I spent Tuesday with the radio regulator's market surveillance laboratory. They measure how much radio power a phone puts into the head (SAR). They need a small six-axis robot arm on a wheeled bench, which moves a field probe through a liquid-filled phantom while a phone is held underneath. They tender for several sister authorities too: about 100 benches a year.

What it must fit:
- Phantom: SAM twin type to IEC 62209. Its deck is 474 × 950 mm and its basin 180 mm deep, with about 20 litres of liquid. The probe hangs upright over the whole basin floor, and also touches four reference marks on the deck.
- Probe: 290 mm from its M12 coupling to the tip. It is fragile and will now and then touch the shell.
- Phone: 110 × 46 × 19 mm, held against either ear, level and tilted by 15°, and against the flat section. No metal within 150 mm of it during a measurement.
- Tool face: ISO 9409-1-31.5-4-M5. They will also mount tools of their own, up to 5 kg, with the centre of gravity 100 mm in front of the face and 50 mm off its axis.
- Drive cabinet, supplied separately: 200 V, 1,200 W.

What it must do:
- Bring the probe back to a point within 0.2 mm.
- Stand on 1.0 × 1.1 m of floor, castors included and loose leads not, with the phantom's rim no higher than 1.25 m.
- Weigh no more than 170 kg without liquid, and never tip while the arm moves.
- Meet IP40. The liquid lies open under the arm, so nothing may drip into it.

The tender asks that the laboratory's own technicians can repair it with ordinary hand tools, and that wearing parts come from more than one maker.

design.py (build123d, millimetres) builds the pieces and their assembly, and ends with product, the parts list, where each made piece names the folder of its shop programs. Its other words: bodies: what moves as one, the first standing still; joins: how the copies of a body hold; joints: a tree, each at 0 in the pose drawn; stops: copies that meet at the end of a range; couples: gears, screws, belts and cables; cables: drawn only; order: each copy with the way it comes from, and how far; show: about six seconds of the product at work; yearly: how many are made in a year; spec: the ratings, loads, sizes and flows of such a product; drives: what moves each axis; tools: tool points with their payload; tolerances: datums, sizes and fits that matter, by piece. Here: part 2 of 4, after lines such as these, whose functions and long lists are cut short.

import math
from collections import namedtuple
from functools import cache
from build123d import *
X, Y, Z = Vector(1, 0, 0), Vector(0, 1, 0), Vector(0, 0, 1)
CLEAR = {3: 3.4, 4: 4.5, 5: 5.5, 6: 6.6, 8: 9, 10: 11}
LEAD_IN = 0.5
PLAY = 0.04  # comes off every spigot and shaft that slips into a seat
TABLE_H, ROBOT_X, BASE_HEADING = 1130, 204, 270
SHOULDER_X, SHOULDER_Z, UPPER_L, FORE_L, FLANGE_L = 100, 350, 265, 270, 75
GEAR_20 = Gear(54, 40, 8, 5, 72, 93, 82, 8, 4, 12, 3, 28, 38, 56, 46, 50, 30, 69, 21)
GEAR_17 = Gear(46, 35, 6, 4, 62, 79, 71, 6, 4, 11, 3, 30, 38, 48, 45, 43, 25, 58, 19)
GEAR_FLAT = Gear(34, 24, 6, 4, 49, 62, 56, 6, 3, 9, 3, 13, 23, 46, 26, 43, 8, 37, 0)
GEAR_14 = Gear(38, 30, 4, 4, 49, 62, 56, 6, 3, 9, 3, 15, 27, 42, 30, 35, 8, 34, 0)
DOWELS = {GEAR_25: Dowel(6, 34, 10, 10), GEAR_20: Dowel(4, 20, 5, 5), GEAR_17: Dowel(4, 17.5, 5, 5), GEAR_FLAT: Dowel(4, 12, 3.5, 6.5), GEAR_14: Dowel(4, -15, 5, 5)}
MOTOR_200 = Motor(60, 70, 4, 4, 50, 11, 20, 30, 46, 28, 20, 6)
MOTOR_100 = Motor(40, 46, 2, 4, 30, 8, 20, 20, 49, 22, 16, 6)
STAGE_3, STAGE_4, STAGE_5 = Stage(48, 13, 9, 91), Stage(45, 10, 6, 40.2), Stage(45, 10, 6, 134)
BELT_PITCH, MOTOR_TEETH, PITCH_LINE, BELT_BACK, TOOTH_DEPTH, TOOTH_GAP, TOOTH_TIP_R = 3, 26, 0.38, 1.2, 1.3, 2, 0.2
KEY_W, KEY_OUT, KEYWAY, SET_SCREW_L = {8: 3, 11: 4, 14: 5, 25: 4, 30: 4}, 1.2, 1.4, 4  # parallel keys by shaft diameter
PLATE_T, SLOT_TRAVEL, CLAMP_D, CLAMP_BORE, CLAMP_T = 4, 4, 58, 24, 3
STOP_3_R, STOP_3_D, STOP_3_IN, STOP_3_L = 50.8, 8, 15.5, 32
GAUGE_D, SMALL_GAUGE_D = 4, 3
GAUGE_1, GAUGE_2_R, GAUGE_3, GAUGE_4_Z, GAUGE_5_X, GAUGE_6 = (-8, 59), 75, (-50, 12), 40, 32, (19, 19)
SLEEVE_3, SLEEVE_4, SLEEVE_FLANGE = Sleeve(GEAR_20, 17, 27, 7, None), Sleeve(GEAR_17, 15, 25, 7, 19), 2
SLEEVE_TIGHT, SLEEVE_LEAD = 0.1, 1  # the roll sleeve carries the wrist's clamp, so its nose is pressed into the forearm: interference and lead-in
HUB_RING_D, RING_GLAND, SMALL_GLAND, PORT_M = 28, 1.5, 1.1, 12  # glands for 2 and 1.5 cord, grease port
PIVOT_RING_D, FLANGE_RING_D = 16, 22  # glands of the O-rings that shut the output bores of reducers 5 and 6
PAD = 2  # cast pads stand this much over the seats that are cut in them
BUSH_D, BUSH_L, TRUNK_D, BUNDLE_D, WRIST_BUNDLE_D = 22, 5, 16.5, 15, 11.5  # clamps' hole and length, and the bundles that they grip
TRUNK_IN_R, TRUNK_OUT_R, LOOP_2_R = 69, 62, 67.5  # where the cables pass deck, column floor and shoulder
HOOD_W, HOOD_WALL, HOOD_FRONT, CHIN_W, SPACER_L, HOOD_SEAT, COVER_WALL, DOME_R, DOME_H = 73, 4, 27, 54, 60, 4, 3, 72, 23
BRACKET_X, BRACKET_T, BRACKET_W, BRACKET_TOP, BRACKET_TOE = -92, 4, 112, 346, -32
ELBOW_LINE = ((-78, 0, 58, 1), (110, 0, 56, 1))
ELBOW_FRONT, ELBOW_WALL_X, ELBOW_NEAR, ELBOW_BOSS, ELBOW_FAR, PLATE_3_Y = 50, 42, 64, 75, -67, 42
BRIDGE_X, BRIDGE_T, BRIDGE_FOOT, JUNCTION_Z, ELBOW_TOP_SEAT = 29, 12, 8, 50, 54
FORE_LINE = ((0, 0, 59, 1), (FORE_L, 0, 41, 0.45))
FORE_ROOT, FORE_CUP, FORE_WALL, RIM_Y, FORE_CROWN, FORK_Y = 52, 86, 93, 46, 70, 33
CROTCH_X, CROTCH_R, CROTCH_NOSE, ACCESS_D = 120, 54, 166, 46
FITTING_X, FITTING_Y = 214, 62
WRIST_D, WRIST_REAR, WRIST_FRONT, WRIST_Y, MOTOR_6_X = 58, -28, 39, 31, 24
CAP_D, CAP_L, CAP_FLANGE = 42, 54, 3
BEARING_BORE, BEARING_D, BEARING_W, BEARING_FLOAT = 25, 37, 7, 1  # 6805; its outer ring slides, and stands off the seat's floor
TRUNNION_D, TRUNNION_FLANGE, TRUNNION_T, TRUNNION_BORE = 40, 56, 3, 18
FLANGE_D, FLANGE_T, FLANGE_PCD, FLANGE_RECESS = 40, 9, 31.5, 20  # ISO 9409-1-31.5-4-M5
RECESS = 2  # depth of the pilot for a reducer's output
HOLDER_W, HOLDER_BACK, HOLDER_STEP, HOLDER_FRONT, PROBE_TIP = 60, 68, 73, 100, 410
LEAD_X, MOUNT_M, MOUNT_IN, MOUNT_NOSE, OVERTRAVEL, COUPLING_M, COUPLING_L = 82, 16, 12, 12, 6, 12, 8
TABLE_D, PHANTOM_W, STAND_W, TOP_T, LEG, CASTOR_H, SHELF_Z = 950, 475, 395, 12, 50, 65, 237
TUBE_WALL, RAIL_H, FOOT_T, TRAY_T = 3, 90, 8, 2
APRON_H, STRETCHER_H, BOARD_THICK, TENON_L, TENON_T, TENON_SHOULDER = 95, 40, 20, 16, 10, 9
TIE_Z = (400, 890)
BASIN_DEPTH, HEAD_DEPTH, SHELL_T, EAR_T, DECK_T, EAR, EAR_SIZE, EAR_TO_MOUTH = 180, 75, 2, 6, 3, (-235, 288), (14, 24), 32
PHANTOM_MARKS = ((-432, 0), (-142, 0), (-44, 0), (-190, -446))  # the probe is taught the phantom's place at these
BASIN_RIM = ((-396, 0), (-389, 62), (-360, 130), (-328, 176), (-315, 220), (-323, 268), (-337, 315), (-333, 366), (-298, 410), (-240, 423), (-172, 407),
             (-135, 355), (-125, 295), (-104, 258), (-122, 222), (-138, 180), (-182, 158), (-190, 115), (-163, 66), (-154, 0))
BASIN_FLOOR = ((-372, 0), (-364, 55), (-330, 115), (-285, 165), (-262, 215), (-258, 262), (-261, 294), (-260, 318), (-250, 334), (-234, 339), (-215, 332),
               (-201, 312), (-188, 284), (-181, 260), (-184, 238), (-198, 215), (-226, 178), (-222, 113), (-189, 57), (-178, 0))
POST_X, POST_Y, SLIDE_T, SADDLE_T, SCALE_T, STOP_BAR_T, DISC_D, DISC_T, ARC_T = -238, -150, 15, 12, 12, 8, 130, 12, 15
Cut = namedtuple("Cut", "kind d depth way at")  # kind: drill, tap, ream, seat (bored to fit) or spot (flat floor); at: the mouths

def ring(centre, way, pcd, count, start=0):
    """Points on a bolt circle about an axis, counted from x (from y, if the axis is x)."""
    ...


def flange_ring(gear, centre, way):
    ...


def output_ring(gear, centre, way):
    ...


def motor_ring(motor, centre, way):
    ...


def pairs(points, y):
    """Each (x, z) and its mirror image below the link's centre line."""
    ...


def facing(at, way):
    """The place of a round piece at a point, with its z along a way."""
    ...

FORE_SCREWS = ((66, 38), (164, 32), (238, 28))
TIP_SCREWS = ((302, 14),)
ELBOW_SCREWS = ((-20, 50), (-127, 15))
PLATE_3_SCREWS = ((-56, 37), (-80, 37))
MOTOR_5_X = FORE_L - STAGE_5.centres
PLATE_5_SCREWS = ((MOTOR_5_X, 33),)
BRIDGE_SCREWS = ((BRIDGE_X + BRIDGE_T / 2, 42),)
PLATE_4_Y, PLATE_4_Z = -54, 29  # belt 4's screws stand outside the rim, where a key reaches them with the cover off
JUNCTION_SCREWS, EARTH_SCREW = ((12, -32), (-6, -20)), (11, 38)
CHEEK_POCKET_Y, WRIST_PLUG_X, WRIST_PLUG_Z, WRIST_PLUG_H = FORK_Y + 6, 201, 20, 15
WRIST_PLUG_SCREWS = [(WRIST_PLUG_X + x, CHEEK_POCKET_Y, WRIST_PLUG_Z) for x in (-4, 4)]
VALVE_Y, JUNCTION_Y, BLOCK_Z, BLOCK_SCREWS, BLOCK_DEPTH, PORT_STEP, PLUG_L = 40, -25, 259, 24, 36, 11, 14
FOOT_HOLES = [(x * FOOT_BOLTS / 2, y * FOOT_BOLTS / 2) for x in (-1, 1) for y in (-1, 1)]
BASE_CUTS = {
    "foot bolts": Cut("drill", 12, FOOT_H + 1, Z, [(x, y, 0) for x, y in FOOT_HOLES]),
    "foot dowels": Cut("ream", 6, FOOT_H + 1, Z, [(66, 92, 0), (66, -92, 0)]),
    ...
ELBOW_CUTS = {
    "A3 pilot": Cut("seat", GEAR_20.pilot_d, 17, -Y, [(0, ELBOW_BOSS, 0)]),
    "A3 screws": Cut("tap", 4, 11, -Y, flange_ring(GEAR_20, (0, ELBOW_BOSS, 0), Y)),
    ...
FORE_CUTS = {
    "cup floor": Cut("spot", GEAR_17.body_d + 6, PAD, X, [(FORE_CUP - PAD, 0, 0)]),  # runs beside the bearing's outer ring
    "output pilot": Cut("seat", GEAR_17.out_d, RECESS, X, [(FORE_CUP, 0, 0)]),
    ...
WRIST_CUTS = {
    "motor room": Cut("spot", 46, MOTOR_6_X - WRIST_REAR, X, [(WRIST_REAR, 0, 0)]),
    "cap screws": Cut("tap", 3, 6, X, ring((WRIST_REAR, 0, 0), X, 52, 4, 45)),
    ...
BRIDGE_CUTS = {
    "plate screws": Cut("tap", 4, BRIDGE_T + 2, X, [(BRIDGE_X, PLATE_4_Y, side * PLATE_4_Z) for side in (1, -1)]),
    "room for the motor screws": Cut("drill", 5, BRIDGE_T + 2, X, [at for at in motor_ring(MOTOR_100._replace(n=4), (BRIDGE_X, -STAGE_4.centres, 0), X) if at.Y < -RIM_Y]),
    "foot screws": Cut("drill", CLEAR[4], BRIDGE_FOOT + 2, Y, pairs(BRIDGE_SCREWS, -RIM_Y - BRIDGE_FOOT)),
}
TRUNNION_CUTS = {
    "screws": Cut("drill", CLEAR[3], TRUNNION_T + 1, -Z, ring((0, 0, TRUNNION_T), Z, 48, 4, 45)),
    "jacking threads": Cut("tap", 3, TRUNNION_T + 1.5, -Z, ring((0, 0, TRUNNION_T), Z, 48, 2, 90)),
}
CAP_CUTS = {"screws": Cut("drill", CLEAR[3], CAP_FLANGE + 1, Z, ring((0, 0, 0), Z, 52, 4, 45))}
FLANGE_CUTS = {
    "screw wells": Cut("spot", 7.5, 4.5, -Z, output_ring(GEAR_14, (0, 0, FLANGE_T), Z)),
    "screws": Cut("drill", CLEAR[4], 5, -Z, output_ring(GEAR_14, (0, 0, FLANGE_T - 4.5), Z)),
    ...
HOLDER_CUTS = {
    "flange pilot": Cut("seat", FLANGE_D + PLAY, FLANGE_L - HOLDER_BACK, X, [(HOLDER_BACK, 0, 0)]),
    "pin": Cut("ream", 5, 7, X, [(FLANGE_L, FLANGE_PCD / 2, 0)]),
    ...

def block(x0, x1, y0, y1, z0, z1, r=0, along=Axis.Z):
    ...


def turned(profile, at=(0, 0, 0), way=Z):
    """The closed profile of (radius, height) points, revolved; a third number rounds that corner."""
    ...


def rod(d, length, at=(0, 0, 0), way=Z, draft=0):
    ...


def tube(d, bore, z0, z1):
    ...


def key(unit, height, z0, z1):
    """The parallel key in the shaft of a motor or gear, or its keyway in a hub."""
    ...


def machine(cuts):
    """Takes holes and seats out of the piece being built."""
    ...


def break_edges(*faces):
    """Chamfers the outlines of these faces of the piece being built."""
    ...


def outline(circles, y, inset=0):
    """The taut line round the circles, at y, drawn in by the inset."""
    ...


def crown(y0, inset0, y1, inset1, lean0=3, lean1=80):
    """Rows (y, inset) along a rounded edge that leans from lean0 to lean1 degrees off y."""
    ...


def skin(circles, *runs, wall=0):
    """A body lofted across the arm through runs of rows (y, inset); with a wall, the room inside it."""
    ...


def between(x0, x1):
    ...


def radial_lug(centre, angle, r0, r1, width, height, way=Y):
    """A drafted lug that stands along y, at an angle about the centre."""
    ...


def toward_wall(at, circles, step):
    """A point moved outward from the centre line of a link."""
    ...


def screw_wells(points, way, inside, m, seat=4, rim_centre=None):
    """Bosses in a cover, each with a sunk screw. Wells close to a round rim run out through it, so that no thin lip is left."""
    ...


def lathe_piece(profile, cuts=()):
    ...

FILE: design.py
# ---------------------------------------------------------------- Elbow
@cache
def elbow_casting(stock=0):
    rim = -RIM_Y - stock
    inside = skin(ELBOW_LINE, [(rim - 1, 0), (44, 2)], crown(44, 2, ELBOW_NEAR - 2, 18), wall=2)
    with BuildPart() as part:
        add(skin(ELBOW_LINE, [(rim, 0), (44, 2)], crown(44, 2, ELBOW_NEAR, 20)))
        add(rod(110, ELBOW_BOSS + stock - 42, (0, 42, 0), Y, 1.5))
        add(radial_lug(Y * 50, 180, 40, STOP_3_R + 10, 38, ELBOW_BOSS + stock - 50))  # wall round the A3 stop pin
        add(between(-200, ELBOW_FRONT + stock), mode=Mode.INTERSECT)
        add(skin(ELBOW_LINE, [(rim - 1, 0), (44, 1.5)], crown(44, 1.5, ELBOW_NEAR - 4.5, 15), wall=4.5) & between(-200, ELBOW_WALL_X), mode=Mode.SUBTRACT)
        for x, y, z in pairs(PLATE_3_SCREWS, PLATE_3_Y - stock):
            add([rod(12, 20 + stock, (x, y, z), Y, -3) & inside, block(x - 6, x + 6, PLATE_3_Y + 5, ELBOW_NEAR, *sorted((z, 1.6 * z))) & inside])
        for at in pairs(ELBOW_SCREWS, 0):
            add(turned([(0, rim), (7, rim), (7, 11 - RIM_Y), (0, 18 - RIM_Y)], toward_wall(at, ELBOW_LINE, 3), Y) & inside)
        add([block(x - 6, ELBOW_WALL_X + 4, rim, 14 - RIM_Y, *sorted((0.85 * z, 1.3 * z)), 3, Axis.Y) for x, _, z in pairs(BRIDGE_SCREWS, 0)])
        add(block(-11, 17, rim, -14, JUNCTION_Z - stock, JUNCTION_Z + 4))  # pad for the junction
        add(block(EARTH_SCREW[0] - 5, EARTH_SCREW[0] + 5, EARTH_SCREW[1] - 5, 60, 48.5, 53) & inside)  # pad for the earth screw
        add(block(ELBOW_WALL_X - 6, ELBOW_WALL_X + 4, rim - 1, -32, -9, 9, 3, Axis.Y), mode=Mode.SUBTRACT)  # room for motor 4's shaft
        add(rod(GEAR_20.pilot_d - 4, 30, (0, 50, 0), Y), mode=Mode.SUBTRACT)
        add(rod(GEAR_17.pilot_d - 4, 30, (30, 0, 0), X), mode=Mode.SUBTRACT)
    return part.part


def make_elbow_housing():
    with BuildPart() as part:
        add(elbow_casting())
        machine(ELBOW_CUTS.values())
    return part.part


def make_elbow_cover():
    body = lambda wall: skin(ELBOW_LINE, crown(-RIM_Y, 0, ELBOW_FAR + wall, 22 - wall, 8), wall=wall) & between(-200, ELBOW_FRONT - wall)
    with BuildPart() as part:
        add(body(0))
        add(body(COVER_WALL), mode=Mode.SUBTRACT)
        screw_wells(pairs(ELBOW_SCREWS, -RIM_Y), -Y, body(1), 3)
    return part.part


def motor_plate(motor, corners, slots, windows=()):
    """A plate that carries a motor at its origin and slides on slots to tension the belt; a tension meter reaches a hidden belt through the windows."""
    with BuildPart() as part:
        with BuildSketch() as plan:
            Polygon(*[(x, -y) for x, y in corners], *corners[::-1], align=None)
            fillet(plan.vertices(), 3)
            Circle(motor.pilot_d / 2 + 0.15, mode=Mode.SUBTRACT)
            with Locations(*motor_ring(motor, (0, 0, 0), Z)):
                Circle(motor.m / 2, mode=Mode.SUBTRACT)
            with Locations(*[(x, z) for x, _, z in pairs(slots, 0)]):
                SlotCenterToCenter(SLOT_TRAVEL, CLEAR[4], mode=Mode.SUBTRACT)
            for x, _, z in pairs(windows, 0):
                with Locations((x, z)):
                    Circle(4.5, mode=Mode.SUBTRACT)
        extrude(amount=PLATE_T)
    return part.part


def make_elbow_motor_plate():
    return motor_plate(MOTOR_200, [(-30, 27), (-6, 44), (44, 44)], [(x + STAGE_3.centres, z) for x, z in PLATE_3_SCREWS], [(35, 16)])


def make_roll_motor_plate():
    return motor_plate(MOTOR_100, [(-20, 22), (0, 35), (21, 35)], [(-PLATE_4_Y - STAGE_4.centres, PLATE_4_Z)])


def make_wrist_motor_plate():
    return motor_plate(MOTOR_100, [(-21, 39.5), (21, 39.5)], [(x - MOTOR_5_X, z) for x, z in PLATE_5_SCREWS])


def make_motor_bridge():  # lies across the elbow's rim and carries motor 4's plate
    half = ((-RIM_Y, 47), (-RIM_Y - BRIDGE_FOOT, 47), (-RIM_Y - BRIDGE_FOOT, 35.5), (-62.5, 28.5))
    with BuildPart() as part:
        with BuildSketch(Plane.YZ.offset(BRIDGE_X)) as plan:
            Polygon(*half, *[(y, -z) for y, z in half[::-1]], align=None)
            inner = [v for v in plan.vertices() if math.isclose(abs(v.Y), half[2][1])]
            fillet([v for v in plan.vertices() if v not in inner], 1)
            fillet([v for v in plan.vertices() if math.isclose(abs(v.Y), half[2][1])], 6)
            with Locations((-STAGE_4.centres, 0)):
                Circle(17, mode=Mode.SUBTRACT)
        extrude(amount=BRIDGE_T)
        machine(BRIDGE_CUTS.values())
    return part.part


def sleeve_profile(sleeve):
    """From the nose to the far end. The flange is shut in between the reducer's output and the link."""
    r, rim, bore, end, thick = sleeve.gear.hollow / 2 - 0.5, sleeve.flange_d / 2 - 0.1, sleeve.bore / 2, -sleeve.gear.tail - 2, SLEEVE_FLANGE - 0.05
    nose = [(r, thick)] if sleeve.seat_d is None else [((sleeve.seat_d + SLEEVE_TIGHT) / 2, z) for z in (sleeve.nose - SLEEVE_LEAD, thick)]
    return [(r, sleeve.nose), *nose, (rim, thick), (rim, 0), (r, 0), (r, end)], [(bore + 0.8, sleeve.nose), (bore, sleeve.nose - 0.8), (bore, end + 0.8), (bore + 0.8, end)]


def make_elbow_sleeve():
    return lathe_piece(sleeve_profile(SLEEVE_3))


def make_roll_sleeve():
    return lathe_piece(sleeve_profile(SLEEVE_4))


def tip_radius(teeth):
    return teeth * BELT_PITCH / math.tau - PITCH_LINE


def pulley_profile(stage, gear):
    r, bore = tip_radius(stage.teeth), gear.shaft_d / 2
    return [(r, stage.width), (r, 0)], [(bore + LEAD_IN, stage.width), (bore, stage.width - LEAD_IN), (bore, LEAD_IN), (bore + LEAD_IN, 0)]


def driven_pulley(stage, gear):  # HTD 3M
    r = tip_radius(stage.teeth)
    with BuildPart() as part:
        add(lathe_piece(pulley_profile(stage, gear)))
        with BuildSketch():
            with PolarLocations(r - TOOTH_DEPTH + TOOTH_GAP, stage.teeth, 180 / stage.teeth):
                SlotOverall(2 * TOOTH_GAP, TOOTH_GAP)
        extrude(amount=stage.width, mode=Mode.SUBTRACT)
        fillet([edge for edge in part.edges().filter_by(Axis.Z) if math.hypot(edge.center().X, edge.center().Y) > r - 0.1 and abs(edge.center().Y) > 0.1], TOOTH_TIP_R)
        add([key(gear, KEYWAY, 0, stage.width), rod(3, 30, (0, 0, stage.width / 2), X)], mode=Mode.SUBTRACT)
    return part.part


def make_elbow_pulley():
    return driven_pulley(STAGE_3, GEAR_20)


def make_roll_pulley():
    return driven_pulley(STAGE_4, GEAR_17)


def make_wrist_pulley():
    return driven_pulley(STAGE_5, GEAR_FLAT)


# ---------------------------------------------------------------- Forearm
@cache
def forearm_casting(stock=0):
    rim = RIM_Y + stock
    crotch = lambda wall: (rod(2 * (CROTCH_R - wall), 120, (CROTCH_X, -60, 0), Y) + between(0, CROTCH_X + 1)) & between(0, CROTCH_NOSE - wall)
    inside = skin(FORE_LINE, [(-55, 1.3), (0, 0)], [(0, 0), (55, 1.3)], wall=5)
    with BuildPart() as part:
        add(skin(FORE_LINE, [(0, 0), (rim, 2.2)], [(0, 0), (-rim, 2.2)]))
        add(between(FORE_ROOT - stock, 400), mode=Mode.INTERSECT)
        add(block(CROTCH_X, 400, -FORK_Y, FORK_Y, -70, 70) - crotch(0), mode=Mode.SUBTRACT)
        add(inside & crotch(5) & between(FORE_WALL + PAD, 400), mode=Mode.SUBTRACT)
        add(rod(GEAR_17.flange_d + 4, 40, (FORE_CUP, 0, 0), -X), mode=Mode.SUBTRACT)
        add(rod(GEAR_17.body_d + 2, PAD, (FORE_CUP, 0, 0), -X, 10))  # pad on the cup's floor
        add(rod(ACCESS_D, 30, (CROTCH_NOSE + 1, 0, 0), -X), mode=Mode.SUBTRACT)
        add(rod(TRUNNION_D - 4, 120, (FORE_L, -60, 0), Y), mode=Mode.SUBTRACT)
        add([block(176, 226, y, y + 15, -34, 34, 8, Axis.Y) for y in (CHEEK_POCKET_Y, -CHEEK_POCKET_Y - 15)], mode=Mode.SUBTRACT)
        add([block(x - 6, x + 6, -rim, 12 - RIM_Y, z - 10 + math.copysign(4, z), z + 10 + math.copysign(4, z), 5, Axis.Y) & skin(FORE_LINE, [(-55, 2), (0, 2)], wall=1) for x, _, z in pairs(PLATE_5_SCREWS, 0)])
    return part.part


def make_forearm():
    with BuildPart() as part:
        add(forearm_casting())
        machine(FORE_CUTS.values())
    return part.part


def fore_cover_body(wall, side):
    return skin(FORE_LINE, crown(side * RIM_Y, 2.2, side * (FORE_CROWN - wall), 30 - wall, 18, 72), wall=wall * 1.1) & between(FORE_ROOT + wall, 400)


def make_belt_cover():
    with BuildPart() as part:
        add(fore_cover_body(0, -1))
        add(fore_cover_body(2.5, -1), mode=Mode.SUBTRACT)
        screw_wells(pairs(FORE_SCREWS, -RIM_Y), -Y, fore_cover_body(1, -1), 3)
    return part.part


def scoop(grow):
    """The spindle that hollows the cable cover round its air outlet."""
    with BuildPart() as part:
        with BuildSketch():
            with BuildLine():
                arc = ThreePointArc((-90 - 2 * grow, 0), (0, 22 + grow), (90 + 2 * grow, 0))
                Line(arc @ 1, arc @ 0)
            make_face()
        revolve(axis=Axis.X)
    return Pos(FITTING_X + 2, FITTING_Y + 23, 0) * part.part


def make_cable_cover():
    with BuildPart() as part:
        add(fore_cover_body(0, 1))
        add(fore_cover_body(2.5, 1) - scoop(2.5) - rod(36, 20, (FITTING_X, FITTING_Y - 3, 0), Y), mode=Mode.SUBTRACT)
        add([scoop(0)], mode=Mode.SUBTRACT)
        add(turned([(0, -5), (6.2, -5), (6.2, 0), (15.5, 0), (15.5, 12), (0, 12)], (FITTING_X, FITTING_Y, 0), Y), mode=Mode.SUBTRACT)
        screw_wells(pairs(FORE_SCREWS, RIM_Y), Y, fore_cover_body(1, 1), 3)
        screw_wells(pairs(TIP_SCREWS, RIM_Y), Y, fore_cover_body(1, 1), 3, rim_centre=(FORE_L, RIM_Y, 0))
    return part.part


def trunnion_profile():
    spigot, journal, cheek, shoulder = (TRUNNION_D - PLAY) / 2, (BEARING_BORE + 0.01) / 2, FORK_Y - RIM_Y, WRIST_Y + BEARING_FLOAT - RIM_Y  # journal k5
    end, bore = shoulder - BEARING_W, TRUNNION_BORE / 2
    outside = [(TRUNNION_FLANGE / 2, TRUNNION_T), (TRUNNION_FLANGE / 2, 0), (spigot, 0), (spigot, cheek + 1), (spigot - 1, cheek), (14, cheek), (14, shoulder),
               (journal, shoulder), (journal, end + LEAD_IN), (journal - LEAD_IN, end)]
    return outside, [(bore + 1.5, TRUNNION_T), (bore, TRUNNION_T - 1.5), (bore, end + 1), (bore + 1, end)]


def make_trunnion():
    return lathe_piece(trunnion_profile(), TRUNNION_CUTS.values())


# ---------------------------------------------------------------- Wrist and tool
@cache
def wrist_casting(stock=0):
    nose = GEAR_14.flange_d / 2 + 0.5
    with BuildPart() as part:
        add(turned([(0, WRIST_REAR - stock), (WRIST_D / 2 + 0.5, WRIST_REAR - stock), (WRIST_D / 2 + 0.5, 25), (nose, 27), (nose, WRIST_FRONT + stock), (0, WRIST_FRONT + stock)], way=X))
        add([rod(50, WRIST_Y + stock, way=way, draft=3) for way in (Y, -Y)])
        add(turned([(0, -40), (21, -40), (21, MOTOR_6_X - 2), (8, MOTOR_6_X - 2), (8, WRIST_FRONT - 7), (19, WRIST_FRONT - 7), (19, 50), (0, 50)], way=X), mode=Mode.SUBTRACT)
    return part.part


def make_wrist_housing():
    with BuildPart() as part:
        add(wrist_casting())
        add(block(WRIST_REAR, WRIST_FRONT, -WRIST_Y, WRIST_Y, -WRIST_D, WRIST_D), mode=Mode.INTERSECT)  # the nose is faced with the hubs, to run between the cheeks
        machine(WRIST_CUTS.values())
    return part.part


def cap_profile():
    outside = [(CAP_D / 2 - 1.5, CAP_L), (CAP_D / 2, CAP_L - 1.5), (CAP_D / 2, CAP_FLANGE), (WRIST_D / 2, CAP_FLANGE), (WRIST_D / 2, 0)]
    return outside, [(0, CAP_L), (0, CAP_L - 3), (CAP_D / 2 - 1.5, CAP_L - 3), (CAP_D / 2 - 1.5, 2), (CAP_D / 2 + 0.5, 0)]


def make_motor_cap():
    return lathe_piece(cap_profile(), CAP_CUTS.values())


def flange_profile():
    r, recess = FLANGE_D / 2, FLANGE_RECESS / 2
    return [(r - LEAD_IN, FLANGE_T), (r, FLANGE_T - LEAD_IN), (r, 0), (9 - PLAY / 2, 0), (9 - PLAY / 2, LEAD_IN - RECESS), (9 - LEAD_IN, -RECESS)], \
           [(recess + LEAD_IN, FLANGE_T), (recess, FLANGE_T - LEAD_IN), (recess, FLANGE_T - 6), (0, FLANGE_T - 6), (0, -RECESS)]


def make_tool_flange():  # ISO 9409-1-31.5-4-M5
    with BuildPart() as part:
        add(lathe_piece(flange_profile(), FLANGE_CUTS.values()))
        add(tube(FLANGE_RING_D, output_bore(GEAR_14) - PLAY, 0, SMALL_GLAND), mode=Mode.SUBTRACT)  # O-ring gland round the pilot
    return part.part


def make_probe_holder():
    with BuildPart() as part:
        with BuildSketch(Plane.YZ.offset(HOLDER_STEP)):
            RectangleRounded(HOLDER_W, HOLDER_W, 5)
        extrude(amount=HOLDER_FRONT - HOLDER_STEP)
        add(rod(HOLDER_W - 1, HOLDER_STEP - HOLDER_BACK, (HOLDER_BACK, 0, 0), X))
        machine(HOLDER_CUTS.values())
    return part.part


# ---------------------------------------------------------------- Bench
LEG_H = TABLE_H - TOP_T - CASTOR_H
LEG_Y = (TABLE_D - LEG) / 2
STAND_LEGS = [(x, y) for x in (LEG / 2, STAND_W - LEG / 2) for y in (-LEG_Y, LEG_Y)]
FRAME_LEGS = [(LEG / 2 - PHANTOM_W, -LEG_Y), (-LEG / 2, -LEG_Y), (-LEG / 2, LEG_Y), (LEG / 2 - PHANTOM_W, LEG_Y)]
APRON_Z, STRETCHER_Z = TABLE_H - TOP_T - APRON_H / 2, SHELF_Z - TOP_T - STRETCHER_H / 2
LONG_SPAN, STAND_SPAN, FRAME_SPAN = TABLE_D - 2 * LEG, STAND_W - 2 * LEG, PHANTOM_W - 2 * LEG
ROBOT_BOLTS = [(ROBOT_X + y, -x) for x, y in FOOT_HOLES]
ROBOT_DOWELS = [(ROBOT_X + y, -x) for x, y, _ in BASE_CUTS["foot dowels"].at]
SHELF_SCREW_END, SHELF_SCREW_LONG = 115, 145  # from the middle of each stretcher
# The positioner, about the foot of its post. It stands lowered for loading. Each setting is made by hand and held by a thumb screw:
# the slide runs along the shelf from head to head, the saddle across it along the scale, two stages of the post lift the phone to the shell,
# the turntable lines it up from ear to mouth, and the tilt arm swings it about its earpiece.
SLIDE_REACH, SADDLE_REACH, TUBE_LIFT, ROD_LIFT, AZIMUTH, TILT_RANGE = 280, 50, 115, 135, 28, (-10, 20)
SCALE_SCREWS, STOP_SCREWS, GRIP_Y, SADDLE_KNOB_Y = ((-55, -145), (55, -145)), ((-185, -70), (-91, -70)), -200, -105
SCALE_L, SCALE_W, TICK_STEP, TICK_L, TICK_W = 370, 30, 10, 8, 0.3
RUNNER_Y, RUNNER_L, RUNNER_W, RUNNER_FLANGE, RUNNER_T, SLIDE_PLAY = 105, 90, 16, 40, 10, 0.2
RUNNER_SCREWS = [(0, RUNNER_Y + side * 25) for side in (-1, 1)]
POST_D, POST_H, TUBE_D, TUBE_H, ROD_D, ROD_H, PIVOT_D = 56, 168, 40, 188, 24, 189, 18
LOCK_DROP, GROOVE_W, GROOVE_DEPTH, COUNTERSINK_D = 10, 8, 2.5, 11.2  # each stage's screw runs in a closed groove, which ends its travel
POST_SCREWS = ring((0, 0, 0), Z, (POST_D + TUBE_D) / 2, 3, 60)
ARC_FEET, PLATE_SCREWS, CRADLE_SCREWS, CRADLE_Z, PHONE_X = (41, 57), ((44, 127), (68, 114), (31, 98)), (-26, 6), 200, -6
EARPIECE, ARC_R, ARC_W, ARC_SPAN, ARC_SCREW_ANGLES = (-54, 234), 208, 40, (17, 86), (42, 56)  # angles from straight below the earpiece
CRADLE_W, CRADLE_H, CRADLE_FLOOR, PHONE_W = 72, 32, 16, 46
CRADLE_CUTS = {
    "screw wells": Cut("spot", 17, 7, -Z, [(x, 0, CRADLE_FLOOR) for x in CRADLE_SCREWS]),
    "screws": Cut("drill", CLEAR[6], 10, -Z, [(x, 0, CRADLE_FLOOR - 7) for x in CRADLE_SCREWS]),
    "clamp screw": Cut("tap", 6, 14.5, Y, [(-10, -CRADLE_W / 2, CRADLE_FLOOR + 9)]),
}


def box_tube(w, h, length, holes=()):
    with BuildPart() as part:
        with BuildSketch():
            RectangleRounded(w, h, 4)
            RectangleRounded(w - 2 * TUBE_WALL, h - 2 * TUBE_WALL, 1, mode=Mode.SUBTRACT)
        extrude(amount=length)
        for z in holes:
            add(rod(CLEAR[10], 2 * w, (-w, 0, z), X), mode=Mode.SUBTRACT)
    return part.part


def make_stand_leg():
    return box_tube(LEG, LEG, LEG_H - FOOT_T)


def make_stand_tie_leg():
    return box_tube(LEG, LEG, LEG_H - FOOT_T, [z - CASTOR_H - FOOT_T for z in TIE_Z])


def make_stand_long_rail():
    return box_tube(LEG - 10, RAIL_H, LONG_SPAN)


def make_stand_end_rail():
    return box_tube(LEG - 10, RAIL_H, STAND_SPAN)


def make_stand_bearer():
    return box_tube(LEG - 10, RAIL_H, STAND_SPAN + 10)


def plate(x0, x1, y0, y1, thickness, r=2, holes=(), notches=()):
    """A flat plate; holes are (diameter, points), notches clear the legs."""
    with BuildPart() as part:
        with BuildSketch():
            with Locations(((x0 + x1) / 2, (y0 + y1) / 2)):
                RectangleRounded(x1 - x0, y1 - y0, r)
            for d, points in holes:
                with Locations(*points):
                    Circle(d / 2, mode=Mode.SUBTRACT)
            for at in notches:
                with Locations(at):
                    RectangleRounded(LEG + 5, LEG + 5, 4.5, mode=Mode.SUBTRACT)
        extrude(amount=thickness)
    return part.part


def make_stand_top():
    with BuildPart() as part:
        add(plate(0, STAND_W, -TABLE_D / 2, TABLE_D / 2, TOP_T, holes=[(10, ROBOT_BOLTS), (6, ROBOT_DOWELS)]))
        break_edges(*part.faces().filter_by(Plane.XY))
    return part.part


def make_stand_shelf():
    with BuildPart() as part:
        add(plate(1, STAND_W - 1, 1 - TABLE_D / 2, TABLE_D / 2 - 1, TRAY_T, notches=STAND_LEGS))
        break_edges(*part.faces().filter_by(Plane.XY))
    return part.part


def make_stand_foot():
    return plate(-LEG / 2, LEG / 2, -LEG / 2, LEG / 2, FOOT_T, 4, [(10, [(0, 0)])])


MORTISES = [(APRON_Z - CASTOR_H, APRON_H - 2 * TENON_SHOULDER), (STRETCHER_Z - CASTOR_H, STRETCHER_H - 2 * TENON_SHOULDER)]
STEM_L, INSERT_D, INSERT_L = 40, 10, 18
LEG_CUTS = {"castor stem": Cut("drill", 7.5, STEM_L + 4, Z, [(0, 0, 0)]), "insert": Cut("drill", 8.5, INSERT_L + 4, -Z, [(0, 0, LEG_H)])}


def frame_leg(tie=None):
    with BuildPart() as part:
        add(block(-LEG / 2, LEG / 2, -LEG / 2, LEG / 2, 0, LEG_H))
        with BuildSketch(Plane.YZ.offset(LEG / 2), Plane.XZ.offset(-LEG / 2)):
            for z, length in MORTISES:
                with Locations((0, z)):
                    SlotCenterToCenter(length, TENON_T, rotation=90)
        extrude(amount=TENON_L + 1, both=True, mode=Mode.SUBTRACT)
        machine(LEG_CUTS.values())
        for z in TIE_Z if tie else ():
            add(rod(CLEAR[10], 2 * LEG, Z * (z - CASTOR_H) - tie * LEG, tie), mode=Mode.SUBTRACT)
    return part.part


def make_frame_leg():
    return frame_leg()


def make_frame_front_tie_leg():
    return frame_leg(Y)


def make_frame_rear_tie_leg():
    return frame_leg(X)


def shelf_pilots(x):
    return [Cut("drill", 2.8, 22, -Y, [(side * x, STRETCHER_H / 2, BOARD_THICK / 2) for side in (1, -1)])]


def frame_rail(span, height, cuts=()):
    """A board with a bare-faced tenon at each end."""
    with BuildPart() as part:
        with BuildSketch():
            Rectangle(span, height)
        extrude(amount=BOARD_THICK)
        with BuildSketch():
            Rectangle(span + 2 * TENON_L, height - 2 * TENON_SHOULDER)
        extrude(amount=TENON_T)
        machine(cuts)
    return part.part


def make_long_apron():
    return frame_rail(LONG_SPAN, APRON_H)


def make_end_apron():
    return frame_rail(FRAME_SPAN, APRON_H)


def make_long_stretcher():
    return frame_rail(LONG_SPAN, STRETCHER_H, shelf_pilots(SHELF_SCREW_LONG))


def make_end_stretcher():
    return frame_rail(FRAME_SPAN, STRETCHER_H, shelf_pilots(SHELF_SCREW_END))


SHELF_PILOTS = [(POST_X + x, POST_Y + y) for x, y in STOP_SCREWS]
SHELF_SCREWS = [(a * x - PHANTOM_W / 2, b * y) for a in (1, -1) for b in (1, -1)
                for x, y in ((SHELF_SCREW_END, LEG_Y + (BOARD_THICK - TENON_T) / 2), ((PHANTOM_W - LEG + BOARD_THICK - TENON_T) / 2, SHELF_SCREW_LONG))]


def make_frame_shelf():
    with BuildPart() as part:
        add(plate(1 - PHANTOM_W, -1, 1 - TABLE_D / 2, TABLE_D / 2 - 1, TOP_T, holes=[(4, SHELF_PILOTS), (CLEAR[4], SHELF_SCREWS)], notches=FRAME_LEGS))
        with BuildSketch():  # the runner's track
            with Locations((POST_X, RUNNER_Y)):
                SlotOverall(2 * SLIDE_REACH + RUNNER_L, RUNNER_W + 0.5, rotation=90)
        extrude(amount=TOP_T, mode=Mode.SUBTRACT)
    return part.part


def basin_line(z, share=0, grow=0):
    """The basin's outline, that share of the way from rim to floor."""
    half = [Vector(*a, z) + (Vector(b) - Vector(a)) * share for a, b in zip(BASIN_RIM, BASIN_FLOOR)]
    points = half + [Vector(p.X, -p.Y, z) for p in half[-2:0:-1]]
    out = [Z.cross(b - a).normalized() for a, b in zip(points[-1:] + points, points[1:] + points[:1])]
    return Face(Wire([Edge.make_spline([p + n * grow for p, n in zip(points, out)], periodic=True, parameters=list(range(len(points) + 1)))]))


def basin(grow, top):
    """Steep walls, and below them skull, cheek, jaw and neck, which round in to the ears and the flat section."""
    leans = [math.radians(lean) for lean in (6, 22, 38, 54, 70, 86)]
    lines = [basin_line(HEAD_DEPTH - BASIN_DEPTH - (HEAD_DEPTH + grow) * math.sin(a) / math.sin(leans[-1]), (1.1 - math.cos(a)) / (1.1 - math.cos(leans[-1])), grow * math.cos(a)) for a in leans]
    with BuildPart() as part:
        loft([basin_line(top, 0, grow), lines[0]])
        loft(lines)
    return part.part


def make_phantom_shell():  # one laminate with its deck, calibrated by its supplier; drawn without its liquid
    with BuildPart() as part:
        add(plate(-PHANTOM_W, -1, -TABLE_D / 2, TABLE_D / 2, -DECK_T, holes=[(CLEAR[8], FRAME_LEGS)]))
        add(basin(SHELL_T, -0.5))
        with BuildSketch(Plane.XY.offset(-BASIN_DEPTH - EAR_T)):
            for side in (1, -1):
                with Locations((EAR[0], side * EAR[1])):
                    Ellipse(*EAR_SIZE, rotation=-side * EAR_TO_MOUTH)
        extrude(amount=EAR_T - 1)
        add(basin(0, 0.5), mode=Mode.SUBTRACT)
        with BuildSketch():
            with Locations(*PHANTOM_MARKS):
                SlotOverall(30, 4, rotation=90)
        extrude(amount=-1, mode=Mode.SUBTRACT)
    return part.part


def make_phantom_top():  # the shell's deck lies on it all round
    with BuildPart() as part:
        add(plate(-PHANTOM_W, -1, -TABLE_D / 2, TABLE_D / 2, TOP_T - DECK_T, holes=[(CLEAR[8], FRAME_LEGS)]))
        extrude(basin_line(0, 0, SHELL_T + 1.5), amount=TOP_T, both=True, mode=Mode.SUBTRACT)
    return part.part


def make_slide():
    return plate(-75, 75, -245, 150, SLIDE_T, 6, [(6, SCALE_SCREWS), (10, [(0, GRIP_Y), (0, SADDLE_KNOB_Y)]), (CLEAR[10], RUNNER_SCREWS)])


RUNNER_H = TOP_T - 1  # the tongue stops short of the slide, so that the screws pinch the shelf

RUNNER_CUTS = {"clamp screws": Cut("tap", 10, RUNNER_H + RUNNER_T + 3.5, -Z, [(x, y, RUNNER_H) for x, y in RUNNER_SCREWS])}


def make_runner():
    with BuildPart() as part:
        add(block(-RUNNER_FLANGE / 2, RUNNER_FLANGE / 2, RUNNER_Y - RUNNER_L / 2 - 2, RUNNER_Y + RUNNER_L / 2 + 2, -RUNNER_T, 0, 4))
        with BuildSketch():
            with Locations((0, RUNNER_Y)):
                SlotOverall(RUNNER_L, RUNNER_W, rotation=90)
        extrude(amount=RUNNER_H)
        machine(RUNNER_CUTS.values())
    return part.part


SCALE_Y = SCALE_SCREWS[0][1]
SADDLE_EDGE = SCALE_Y + SCALE_W / 2 + SLIDE_PLAY
# Ticks are (x, the y of the edge at which they start, length along y)
TICKS = [(k * TICK_STEP, SCALE_Y - side * SCALE_W / 2, side * TICK_L * (1.25 if k % 5 == 0 else 1)) for side in (1, -1) for k in range(-17, 18)]
INDEX = [(0, SADDLE_EDGE, TICK_L)]


def engrave(ticks, top):
    add([block(x - TICK_W / 2, x + TICK_W / 2, *sorted((y, y + length)), top - 0.3, top) for x, y, length in ticks], mode=Mode.SUBTRACT)


def make_scale_bar():
    with BuildPart() as part:
        add(plate(-SCALE_L / 2, SCALE_L / 2, SCALE_Y - SCALE_W / 2, SCALE_Y + SCALE_W / 2, SCALE_T, 3, [(CLEAR[6], SCALE_SCREWS)]))
        engrave(TICKS, SCALE_T)
    return part.part


def make_saddle():
    with BuildPart() as part:
        add(plate(-68, 68, SADDLE_EDGE, 42, SADDLE_T, 4, [(CLEAR[5], POST_SCREWS)]))
        with BuildSketch():
            with Locations((0, SADDLE_KNOB_Y)):
                SlotOverall(2 * SADDLE_REACH + 10, 10 + 2 * SLIDE_PLAY)
        extrude(amount=SADDLE_T, mode=Mode.SUBTRACT)
        add([turned([(0, 0), (COUNTERSINK_D / 2, 0), (0, COUNTERSINK_D / 2)], at) for at in POST_SCREWS], mode=Mode.SUBTRACT)
        engrave(INDEX, SADDLE_T)
    return part.part


def make_stop_bar():  # a fence for the slide's long edge; the scale bar passes over it
    return plate(-199, -76, -88, -52, STOP_BAR_T, 6, [(CLEAR[5], STOP_SCREWS)])


def lock_thread(d, height):
    return Cut("tap", 6, 11, -X, [(d / 2, 0, height - LOCK_DROP)])


POST_THREADS = [Cut("tap", 5, 15, Z, POST_SCREWS), lock_thread(POST_D, POST_H)]
TUBE_THREAD, ROD_THREAD = lock_thread(TUBE_D, TUBE_H), Cut("tap", 10, 28, -Z, [(0, 0, ROD_H + DISC_T - 1)])
# Centres of the grooves' two ends
TUBE_GROOVE, ROD_GROOVE = [(height - LOCK_DROP - lift + (GROOVE_W - 6) / 2, height - LOCK_DROP) for height, lift in ((POST_H, TUBE_LIFT), (TUBE_H, ROD_LIFT))]


def groove(d, ends):
    with BuildPart() as part:
        with BuildSketch(Plane.YZ.offset(d / 2 - GROOVE_DEPTH)):
            SlotCenterPoint((0, sum(ends) / 2), (0, ends[1]), GROOVE_W)
        extrude(amount=GROOVE_DEPTH + 1)
    return part.part


def make_post():
    with BuildPart() as part:
        add(tube(POST_D, TUBE_D, 0, POST_H))
        machine(POST_THREADS)
    return part.part


def make_lift_tube():
    with BuildPart() as part:
        add(tube(TUBE_D - SLIDE_PLAY, ROD_D, 0, TUBE_H))
        add(groove(TUBE_D, TUBE_GROOVE), mode=Mode.SUBTRACT)
        machine([TUBE_THREAD])
    return part.part


def rod_profile():
    r, pivot, top = (ROD_D - SLIDE_PLAY) / 2, (PIVOT_D - SLIDE_PLAY) / 2, ROD_THREAD.at[0][2]
    return [(pivot - LEAD_IN, top), (pivot, top - LEAD_IN), (pivot, ROD_H), (r, ROD_H), (r, 1), (r - 1, 0)], [(0, top), (0, 0)]


def make_lift_rod():
    with BuildPart() as part:
        add(lathe_piece(rod_profile(), [ROD_THREAD]))
        add(groove(ROD_D, ROD_GROOVE), mode=Mode.SUBTRACT)
    return part.part


def make_turntable():
    with BuildPart() as part:
        with BuildSketch():
            Circle(DISC_D / 2)
            Circle(PIVOT_D / 2, mode=Mode.SUBTRACT)
            with Locations(*[(x, 0) for x in ARC_FEET]):
                Circle(CLEAR[6] / 2, mode=Mode.SUBTRACT)
        extrude(amount=DISC_T)
    return part.part


def on_arc(angle, out=0):
    return Vector(EARPIECE) - Y.rotate(Axis.Z, angle) * (ARC_R + out)


ARC_SCREWS = [on_arc(angle) for angle in ARC_SCREW_ANGLES]
ARC_THREADS = Cut("tap", 6, 15, Y, [(x, 0, ARC_T / 2) for x in ARC_FEET])
CRADLE_THREADS = Cut("tap", 6, 19, -Y, [(x, CRADLE_Z, ARC_T / 2) for x in CRADLE_SCREWS])


def make_arc():
    (low, high), half = ARC_SPAN, ARC_W / 2
    first, last = ARC_SCREW_ANGLES[0] - TILT_RANGE[1], ARC_SCREW_ANGLES[1] - TILT_RANGE[0]
    with BuildPart() as part:
        with BuildSketch():
            with BuildLine():
                Polyline(on_arc(low, -half), (30, 0), (65, 0), on_arc(36, half))
                RadiusArc(on_arc(36, half), on_arc(high, half), -ARC_R - half)
                Line(on_arc(high, half), on_arc(high, -half))
                RadiusArc(on_arc(high, -half), on_arc(low, -half), ARC_R - half)
            make_face()
            SlotArc(Edge.make_three_point_arc(on_arc(first), on_arc((first + last) / 2), on_arc(last)), 6 + 2 * SLIDE_PLAY, mode=Mode.SUBTRACT)
        extrude(amount=ARC_T)
        machine([ARC_THREADS])
    return part.part


def positioner_plate(corners, holes, cuts=()):
    with BuildPart() as part:
        with BuildSketch() as plan:
            Polygon(*corners, align=None)
            fillet(plan.vertices(), 6)
            for d, points in holes:
                with Locations(*points):
                    Circle(d / 2, mode=Mode.SUBTRACT)
        extrude(amount=ARC_T)
        machine(cuts)
    return part.part


def make_tilt_arm():
    return positioner_plate([(136, 118), (118, 136), (36, 142), (12, 94), (85, 60)], [(6, ARC_SCREWS), (6, PLATE_SCREWS)])


def make_cradle_plate():
    return positioner_plate([(25, CRADLE_Z), (-50, CRADLE_Z), (24, 82), (71, 100), (84, 116)], [(CLEAR[6], PLATE_SCREWS)], [CRADLE_THREADS])


def make_cradle():
    with BuildPart() as part:
        add(block(-45, 25, -CRADLE_W / 2, CRADLE_W / 2, 0, CRADLE_H, 4))
        add(block(-50, 30, -PHONE_W / 2 - 1, PHONE_W / 2, CRADLE_FLOOR, CRADLE_H), mode=Mode.SUBTRACT)
        machine(CRADLE_CUTS.values())
    return part.part


# ---------------------------------------------------------------- Bought parts
def output_bore(gear):
    return gear.hollow or min(gear.out_pcd - gear.out_m - 8, 20)


def make_output_ring(gear):
    r, bore, mid = gear.out_d / 2 - PLAY / 2, output_bore(gear) / 2, -(gear.ring + gear.step) / 2
    with BuildPart() as part:
        add(turned([(bore, 0), (r, 0), (r, mid + 2), (r + 2, mid), (r, mid - 2), (r, -gear.ring), (bore, -gear.ring)]))
        add([rod(gear.out_m, gear.ring - 0.5, at, -Z) for at in output_ring(gear, (0, 0, 0), Z)], mode=Mode.SUBTRACT)
        machine([Cut("seat", DOWELS[gear].d + PLAY, DOWELS[gear].inside + 1, -Z, [X * DOWELS[gear].radius])])
    return part.part


def make_outer_ring(gear):
    r, out, mid, cup = gear.out_d / 2 + 0.03, gear.body_d / 2 - PLAY / 2, -(gear.ring + gear.step) / 2, max(gear.pitch_d, gear.out_d) / 2 + 0.6
    with BuildPart() as part:
        add(turned([(r, -gear.step), (out, -gear.step), (out, -gear.front), (cup, -gear.front), (cup, 0.4 - gear.ring), (r, 0.4 - gear.ring), (r, mid - 2), (r + 2, mid), (r, mid + 2)]))
        if gear.body_d > gear.pcd:
            add([rod(CLEAR[gear.m], 60, at, -Z) for at in flange_ring(gear, (0, 0, 0), Z)], mode=Mode.SUBTRACT)
    return part.part


def make_flexspline(gear):
    r, bore, top = gear.pitch_d / 2, output_bore(gear) / 2, -gear.ring
    return turned([(bore, top), (r, top), (r, 2 - gear.back), (r - 0.6, 2 - gear.back), (r - 0.6, top - 1), (bore, top - 1)])


def make_circular_spline(gear):
    r, rim, pilot = gear.pitch_d / 2 + 0.1, gear.flange_d / 2, gear.pilot_d / 2 - PLAY / 2
    bore = gear.shaft_d / 2 + (0.05 if gear.tail - gear.end > 8 else 8)
    with BuildPart() as part:
        add(turned([(r, -gear.front), (rim, -gear.front), (rim, -gear.back), (pilot, -gear.back), (pilot, -gear.end), (bore, -gear.end), (bore, 1.7 - gear.back), (r, 1.7 - gear.back)]))
        if gear is GEAR_14:
            add(rod(SMALL_GAUGE_D, 6, (*GAUGE_6, -gear.front), -Z), mode=Mode.SUBTRACT)
        add([rod(CLEAR[gear.m], 60, at, -Z) for at in flange_ring(gear, (0, 0, 0), Z)], mode=Mode.SUBTRACT)
    return part.part


def make_wave_generator(gear, shaft_end=None):
    """With a shaft_end it is keyed on the motor's shaft; without, it has a keyed input shaft for the pulley."""
    with BuildPart() as part:
        add(rod(gear.pitch_d - 1.3, gear.back - gear.front - 2, (0, 0, -gear.front), -Z))
        if shaft_end:
            add(rod(gear.shaft_d + 10, gear.tail + shaft_end + 3, (0, 0, -gear.tail)))
            add([rod(gear.shaft_d, 40, (0, 0, shaft_end), -Z), rod(CLEAR[end_screw(gear)], 60, way=-Z), rod(11, 20, (0, 0, shaft_end + 3))], mode=Mode.SUBTRACT)
            add(key(gear, KEYWAY, -gear.tail, shaft_end), mode=Mode.SUBTRACT)
        else:
            add(rod(gear.shaft_d - PLAY / 2, gear.tail - gear.ring - 1.3, (0, 0, -gear.tail)))
            add(key(gear, KEY_OUT, 0.5 - gear.tail, -gear.end - 1))
        if gear.hollow:
            add(rod(gear.hollow, 80, way=-Z), mode=Mode.SUBTRACT)
    return part.part


def end_screw(unit):
    """The thread in the end of a shaft that carries a wave generator."""
    return 5 if unit.shaft_d > 10 else 3


def make_stator(motor):
    half, journal, seat, room = motor.frame / 2, motor.shaft_d / 2 + 0.3, motor.rotor_d / 2 - 2, motor.rotor_d / 2 + 0.4
    with BuildPart() as part:
        if motor.flange:
            add(block(-half, half, -half, half, -motor.flange, 0, motor.frame / 8))
            with BuildSketch(Plane.XY.offset(-motor.flange)):
                RectangleRounded(motor.frame, motor.frame, motor.frame / 8)
                with PolarLocations(motor.pcd / 2 + 3, 4, 45):
                    Circle(motor.m + 3, mode=Mode.SUBTRACT)
            extrude(amount=motor.flange - motor.stator)
            add(block(-7, 7, half - 1, half + 7, -motor.stator, 12 - motor.stator))  # socket for the phases and the brake
        else:
            add(rod(motor.frame, motor.stator, way=-Z))
            add(block(half - 2, half + 3, 0, 5, -motor.stator, 4 - motor.stator))  # outlet of the flying lead for the phases and the brake
        add(rod(motor.pilot_d - PLAY, 2.5))
        add([rod(CLEAR[motor.m] if motor.flange else motor.m, 7, at, -Z) for at in motor_ring(motor, (0, 0, 0), Z)], mode=Mode.SUBTRACT)
        add(turned([(0, 3), (journal, 3), (journal, -3), (seat, -3), (seat, -8), (room, -8), (room, 5 - motor.stator), (seat, 5 - motor.stator), (seat, -99), (0, -99)]), mode=Mode.SUBTRACT)
    return part.part


def make_rotor_bearing(motor):
    r, bore = motor.rotor_d / 2 - 2, motor.shaft_d / 2 + 0.01
    shield = lambda z, step: [(bore + 1, z), (bore + 1, z + step), (r - 1, z + step), (r - 1, z)]
    return turned([(bore, 0), *shield(0, 0.4), (r, 0), (r, 5), *shield(5, -0.4)[::-1], (bore, 5)])


def make_rotor(motor, tapped):
    r, tail = motor.shaft_d / 2 - PLAY / 4, motor.stator + motor.brake + 8
    with BuildPart() as part:
        add(rod(2 * r, motor.shaft_l + tail, (0, 0, -tail)))
        add(rod(motor.rotor_d, motor.stator - 13.4, (0, 0, -8.2), -Z))
        add(key(motor, KEY_OUT, motor.shaft_l / 2 if tapped else 5, motor.shaft_l - 1))
        if tapped:
            add(rod(end_screw(motor), 12, (0, 0, motor.shaft_l), -Z), mode=Mode.SUBTRACT)
    return part.part


def make_brake(motor):
    return tube(round(0.87 * motor.frame) if motor.flange else 31, motor.shaft_d + 0.2, -motor.stator - motor.brake, -motor.stator)


def make_encoder(motor):
    top, r = -motor.stator - motor.brake, motor.frame * 0.4
    with BuildPart() as part:
        add(rod(2 * r, motor.encoder, (0, 0, top), -Z))
        add(rod(motor.shaft_d + 0.2, 9, (0, 0, top), -Z), mode=Mode.SUBTRACT)
        if motor.flange:
            add(block(-6, 6, r - 2, r + 7, top - 14, top - 3))
        else:
            add(block(r - 2, r + 3, -5, 0, top - 12, top - 8))  # outlet of the flying lead
    return part.part


def make_motor_pulley(stage, motor):
    r, bore, w = tip_radius(MOTOR_TEETH), motor.shaft_d / 2, stage.width
    with BuildPart() as part:
        add(turned([(bore, 0), (r + 2, 0), (r + 2, 1), (r, 1), (r, w - 1), (r + 2, w - 1), (r + 2, w), (bore, w)]))
        with BuildSketch(Plane.XY.offset(1)):
            with PolarLocations(r - TOOTH_DEPTH + TOOTH_GAP, MOTOR_TEETH):
                SlotOverall(2 * TOOTH_GAP, TOOTH_GAP)
        extrude(amount=w - 2, mode=Mode.SUBTRACT)
        add([key(motor, KEYWAY, 0, w), rod(3, 20, (0, 0, w / 2), X)], mode=Mode.SUBTRACT)
    return part.part


def make_belt(stage):
    wheels = ((0, 0, tip_radius(stage.teeth), 1), (-stage.centres, 0, tip_radius(MOTOR_TEETH), 1))
    with BuildPart() as part:
        extrude(Face(outline(wheels, 0, -BELT_BACK), [outline(wheels, 0)]), amount=stage.belt_w / 2, both=True)
    return part.part


def make_screw(m, length):  # ISO 4762
    head = {3: 5.5, 4: 7, 5: 8.5, 8: 13, 10: 16}[m] / 2
    with BuildPart() as part:
        add(turned([(0, -length), (m * 0.38, -length), (m / 2, m * 0.12 - length), (m / 2, 0), (head, 0), (head, m * 0.9), (head * 0.9, m), (0, m)]))
        with BuildSketch(Plane.XY.offset(m)):
            RegularPolygon(m * 0.4, 6, major_radius=False)
        extrude(amount=-m * 0.55, mode=Mode.SUBTRACT)
    return part.part


def make_thumb_screw(d, length, head_d, head_h):
    return turned([(0, -length), (d / 2, -length), (d / 2, 0), (head_d / 2, 0), (head_d / 2, head_h - 1.5), (head_d / 2 - 1.5, head_h), (0, head_h)])


def make_nut(m, flats, height):
    with BuildPart() as part:
        with BuildSketch():
            RegularPolygon(flats / 2, 6, major_radius=False)
            Circle(m / 2, mode=Mode.SUBTRACT)
        extrude(amount=height)
    return part.part


def make_spacer():
    with BuildPart() as part:
        add(make_nut(5, 10, SPACER_L))
        add(rod(5, SPACER_L - 2, (0, 0, -8)))
    return part.part


def make_countersunk_screw(m, length):  # ISO 10642
    rim = COUNTERSINK_D / 2 - 0.3
    return turned([(0, -length), (m / 2, -length), (m / 2, (m - COUNTERSINK_D) / 2), (rim, -0.3), (0, -0.3)])


def make_probe_mount():  # its spring and contact are inside; the lead plugs onto the tail
    r = MOUNT_M / 2
    return turned([(0, LEAD_X - HOLDER_FRONT - 4), (4, LEAD_X - HOLDER_FRONT - 4), (4, -MOUNT_IN), (r, -MOUNT_IN), (r, 0), (r + 1, 0), (r + 1, MOUNT_NOSE), (5, MOUNT_NOSE),
                   (5, 0), (6.2, 0), (6.2, -3 - OVERTRAVEL), (0, -3 - OVERTRAVEL)])


COUPLING_Z = MOUNT_NOSE + OVERTRAVEL + 0.5


def make_probe_socket():
    stem, end = 5 - PLAY / 2, COUPLING_Z + COUPLING_L
    return turned([(0, -3), (6.2 - PLAY / 2, -3), (6.2 - PLAY / 2, 0), (stem, 0), (stem, COUPLING_Z), (COUPLING_M / 2, COUPLING_Z), (COUPLING_M / 2, end), (0, end)])


def make_probe_plug():  # it is keyed and only its coupling nut turns; plug and nut as one
    end = COUPLING_Z + COUPLING_L
    return turned([(0, end), (COUPLING_M / 2, end), (COUPLING_M / 2, COUPLING_Z), (8, COUPLING_Z), (8, 32), (4, 32), (4, 28), (0, 28)])


def make_gland():  # M12 x 1.5
    with BuildPart() as part:
        add(make_nut(6.5, 15, 3.5))
        add(turned([(3.25, -8), (6, -8), (6, 5.5), (8.35, 5.5), (8.35, 16), (6, 22), (3.25, 22)]))
    return part.part


def make_wood_screw(d, length):  # DIN 96
    with BuildPart() as part:
        add(turned([(0, -length), (d / 2, d - length), (d / 2, 0), (d, 0), (d, 0.3 * d), (0.5 * d, 0.7 * d), (0, 0.7 * d)]))
        add(block(-d, d, -d / 8, d / 8, 0.3 * d, d), mode=Mode.SUBTRACT)
    return part.part


def make_grease_plug():  # DIN 908
    with BuildPart() as part:
        add(turned([(0, -10.5), (PORT_M / 2, -10.5), (PORT_M / 2, 0), (8.5, 0), (8.5, 4.5), (0, 4.5)]))
        with BuildSketch(Plane.XY.offset(4.5)):
            RegularPolygon(3, 6, major_radius=False)
        extrude(amount=-7, mode=Mode.SUBTRACT)
    return part.part


def make_access_plug():
    r = ACCESS_D / 2
    return turned([(0, 1.5), (r + 2, 1.5), (r + 2, 0), (r, 0), (r, -5), (r + 0.8, -5.2), (r - 0.5, -8), (r - 2, -8), (r - 2, 0), (0, 0)])


def make_diamond_pin():
    with BuildPart() as part:
        add([rod(6 - PLAY / 2, 10), rod(6 - PLAY, 20)])  # the shank is clocked and set with retaining compound
        with BuildSketch(Plane.XY.offset(10)):
            Circle(4)
            Polygon((3.8, 0), (0, 2.2), (-3.8, 0), (0, -2.2), align=None, mode=Mode.SUBTRACT)
        extrude(amount=10, mode=Mode.SUBTRACT)
    return part.part


def make_earth_stud():
    with BuildPart() as part:
        add(make_nut(4, 7, 4))
        add([rod(4, 26, (0, 0, -14)), rod(9, 0.8)])
    return part.part


def make_cable_clamp(bundle_d):
    """A slit rubber bush: it is laid round the bundle, and closes on it as it is pressed into its hole."""
    r, bore = BUSH_D / 2 + 0.25, bundle_d / 2
    with BuildPart() as part:
        with BuildSketch():
            SlotOverall(BUSH_D + 6, BUSH_D - 1, rotation=90)
            Circle(bore, mode=Mode.SUBTRACT)
        extrude(amount=2)
        add(turned([(bore, -BUSH_L), (r - LEAD_IN, -BUSH_L), (r, LEAD_IN - BUSH_L), (r, 0), (bore, 0)]))
        add(block(-0.1, 0.1, 0, BUSH_D, -BUSH_L, 2), mode=Mode.SUBTRACT)
    return part.part


def make_wrist_clamp():  # a slit bush that holds the wrist's leads in the roll sleeve, so that their twist stops short of the plugs
    with BuildPart() as part:
        add(tube(SLEEVE_4.bore + 0.3, WRIST_BUNDLE_D, -BUSH_L, 0))
        add(block(-0.1, 0.1, 0, BUSH_D, -BUSH_L, 0), mode=Mode.SUBTRACT)
    return part.part


def make_socket(m):
    r = m / 2
    with BuildPart() as part:
        add(turned([(0, -14), (r - 2, -14), (r - 2, -6), (r, -6), (r, 0), (r + 3.5, 0), (r + 3.5, 4), (r + 1.5, 4), (r + 1.5, 20), (r - 0.5, 20), (r - 0.5, 8), (0, 8)]))
        add(block(r - 2, r, -1, 1, 8, 19))
    return part.part


def make_air_outlet():
    with BuildPart() as part:
        add(turned([(0, -10), (6, -10), (6, 0), (14.5, 0), (14.5, 4), (7, 5), (7, 11), (0, 11)]))
        add(block(-7, 7, -7, 7, 7, 16, 2, None))
        add(rod(9, 14, (0, 0, 11.5), X))
        add([rod(4.2, 23.5, (0, 0, -10)), rod(4, 15, (0, 0, 11.5), X)], mode=Mode.SUBTRACT)
    return part.part


def plug_body(at, way, width=PORT_STEP - 1.5, height=11):  # keyed and latched; drawn as one with the block that it is plugged into
    with BuildPart() as part:
        add([block(-width / 2, width / 2, -height / 2, height / 2, 0, PLUG_L, 1.5), block(-1.5, 1.5, 0, height / 2 + 1.5, 1, PLUG_L - 4)])
    return facing(at, way) * part.part


def port_row(ports):
    return [(k - (ports - 1) / 2) * PORT_STEP for k in range(ports)]


def make_manifold(ports, inlet_y):
    """A valve block or a junction block: it is screwed on from behind, is fed from below, and has a row of plugs on its free front."""
    half = ports * PORT_STEP / 2 + 1
    with BuildPart() as part:
        add(block(0, BLOCK_DEPTH, -half, half, -9, 9, 1, Axis.X))
        add([plug_body((BLOCK_DEPTH, y, 0), X) for y in port_row(ports)])
        add(rod(13, 11, (-TRUNK_OUT_R - BRACKET_X - BRACKET_T, inlet_y, -9), -Z))
        add([rod(3, 9, (0, side * BLOCK_SCREWS / 2, 0), X) for side in (1, -1)], mode=Mode.SUBTRACT)
    return part.part


JUNCTION_IN, JUNCTION_OUT = Vector(3, -14, JUNCTION_Z - 12), Vector(-11, -24, JUNCTION_Z - 12)


def make_elbow_junction():  # the wrist's leads and air tube part here, so that belts 3 and 4 come off without drawing the harness
    with BuildPart() as part:
        add(block(JUNCTION_OUT.X, 17, -38, JUNCTION_IN.Y, JUNCTION_Z - 20, JUNCTION_Z, 1))
        add([plug_body(JUNCTION_IN, Y, 18, 12), plug_body(JUNCTION_OUT, -X, 18, 12)])
        add([rod(3, 8, (x, y, JUNCTION_Z), -Z) for x, y in JUNCTION_SCREWS], mode=Mode.SUBTRACT)
    return part.part


def make_wrist_junction():  # takes the plugs of motor 6's two flying leads
    with BuildPart() as part:
        add(block(WRIST_PLUG_X - 8, WRIST_PLUG_X + 8, CHEEK_POCKET_Y, CHEEK_POCKET_Y + WRIST_PLUG_H, WRIST_PLUG_Z - 9, WRIST_PLUG_Z + 9, 1, Axis.Y))
        add([plug_body(Vector(WRIST_PLUG_X, RIM_Y + 3, WRIST_PLUG_Z + z) + way * 8, way, 6, 7) for way in (X, -X) for z in (4.5, -4.5)])
        add([rod(CLEAR[3], WRIST_PLUG_H, at, Y) for at in WRIST_PLUG_SCREWS], mode=Mode.SUBTRACT)
    return part.part


def make_castor(stem):
    wheel = (0, 20, 25 - CASTOR_H)
    with BuildPart() as part:
        add(turned([(0, -11), (19, -11), (19, -3), (16, 0), (5, 0), (5, stem), (0, stem)]))
        with BuildSketch(Plane.YZ.offset(14), Plane.YZ.offset(-16)):
            Polygon((-10, -8), (12, -44), (20, -49), (28, -44), (26, -20), (10, -8), align=None)
        extrude(amount=2)
        add(turned([(0, -17), (4, -17), (4, -13), (17, -13), (22, -10), (25, -4), (25, 4), (22, 10), (17, 13), (4, 13), (4, 17), (0, 17)], wheel, X))
    return part.part


PENDANT_FACE = Plane.XY.offset(62).rotated((8, 0, 0))
PENDANT_LINE = ((-146, 122), (-160, 10), (-156, -128), (0, -140), (128, -122), (152, -70), (160, -4), (112, 0), (112, 74), (146, 78), (160, 186), (124, 214), (58, 196), (4, 142))
SCREEN = (-8, 20, 152, 126)
STOP_BUTTON, MODE_SWITCH = (122, 148), (69, 178)
ROUND_KEYS = [*[(-132, 88 - 28 * k) for k in range(5)], (68, 152), (89, 152), (101, -61), *ring((85, -88, 0), Z, 28, 4)]


def make_pendant_case():
    with BuildPart() as part:
        with BuildSketch(PENDANT_FACE) as plan:
            Polygon(*PENDANT_LINE, align=None)
            fillet(plan.vertices(), 15)
        extrude(amount=-36)
        fillet([e for e in part.edges() if abs(e.tangent_at(0.5).dot(PENDANT_FACE.z_dir)) < 0.1], 10)
        add([block(x - 25, x + 25, -70, 100, 0, 44, 12, None) for x in (-105, 75)])  # grips with the enabling switches
        with BuildSketch(PENDANT_FACE):
            with Locations(SCREEN[:2]):
                Rectangle(*SCREEN[2:])
        extrude(amount=-4, mode=Mode.SUBTRACT)
    return part.part


def make_pendant_screen():
    with BuildPart() as part:
        with BuildSketch(PENDANT_FACE.offset(-4)):
            with Locations(SCREEN[:2]):
                Rectangle(*SCREEN[2:])
        extrude(amount=2)
    return part.part


def key_mat(fields, web):
    """Keys on one membrane; fields are (centre, pitch, counts, key size)."""
    with BuildPart() as part:
        with BuildSketch(PENDANT_FACE):
            with Locations(web[:2]):
                Rectangle(*web[2:])
                Rectangle(web[2] - 4, web[3] - 4, mode=Mode.SUBTRACT)
            for at, pitch, counts, _ in fields:
                with Locations(at):
                    Rectangle(2, pitch[1] * (counts[1] - 1) + 2)
                    with GridLocations(0, pitch[1], 1, counts[1]):
                        Rectangle(pitch[0] * (counts[0] - 1) + 2, 2)
        extrude(amount=0.5)
        with BuildSketch(PENDANT_FACE):
            for at, pitch, counts, size in fields:
                with Locations(at), GridLocations(*pitch, *counts):
                    Rectangle(*size)
        extrude(amount=2.5)
    return part.part
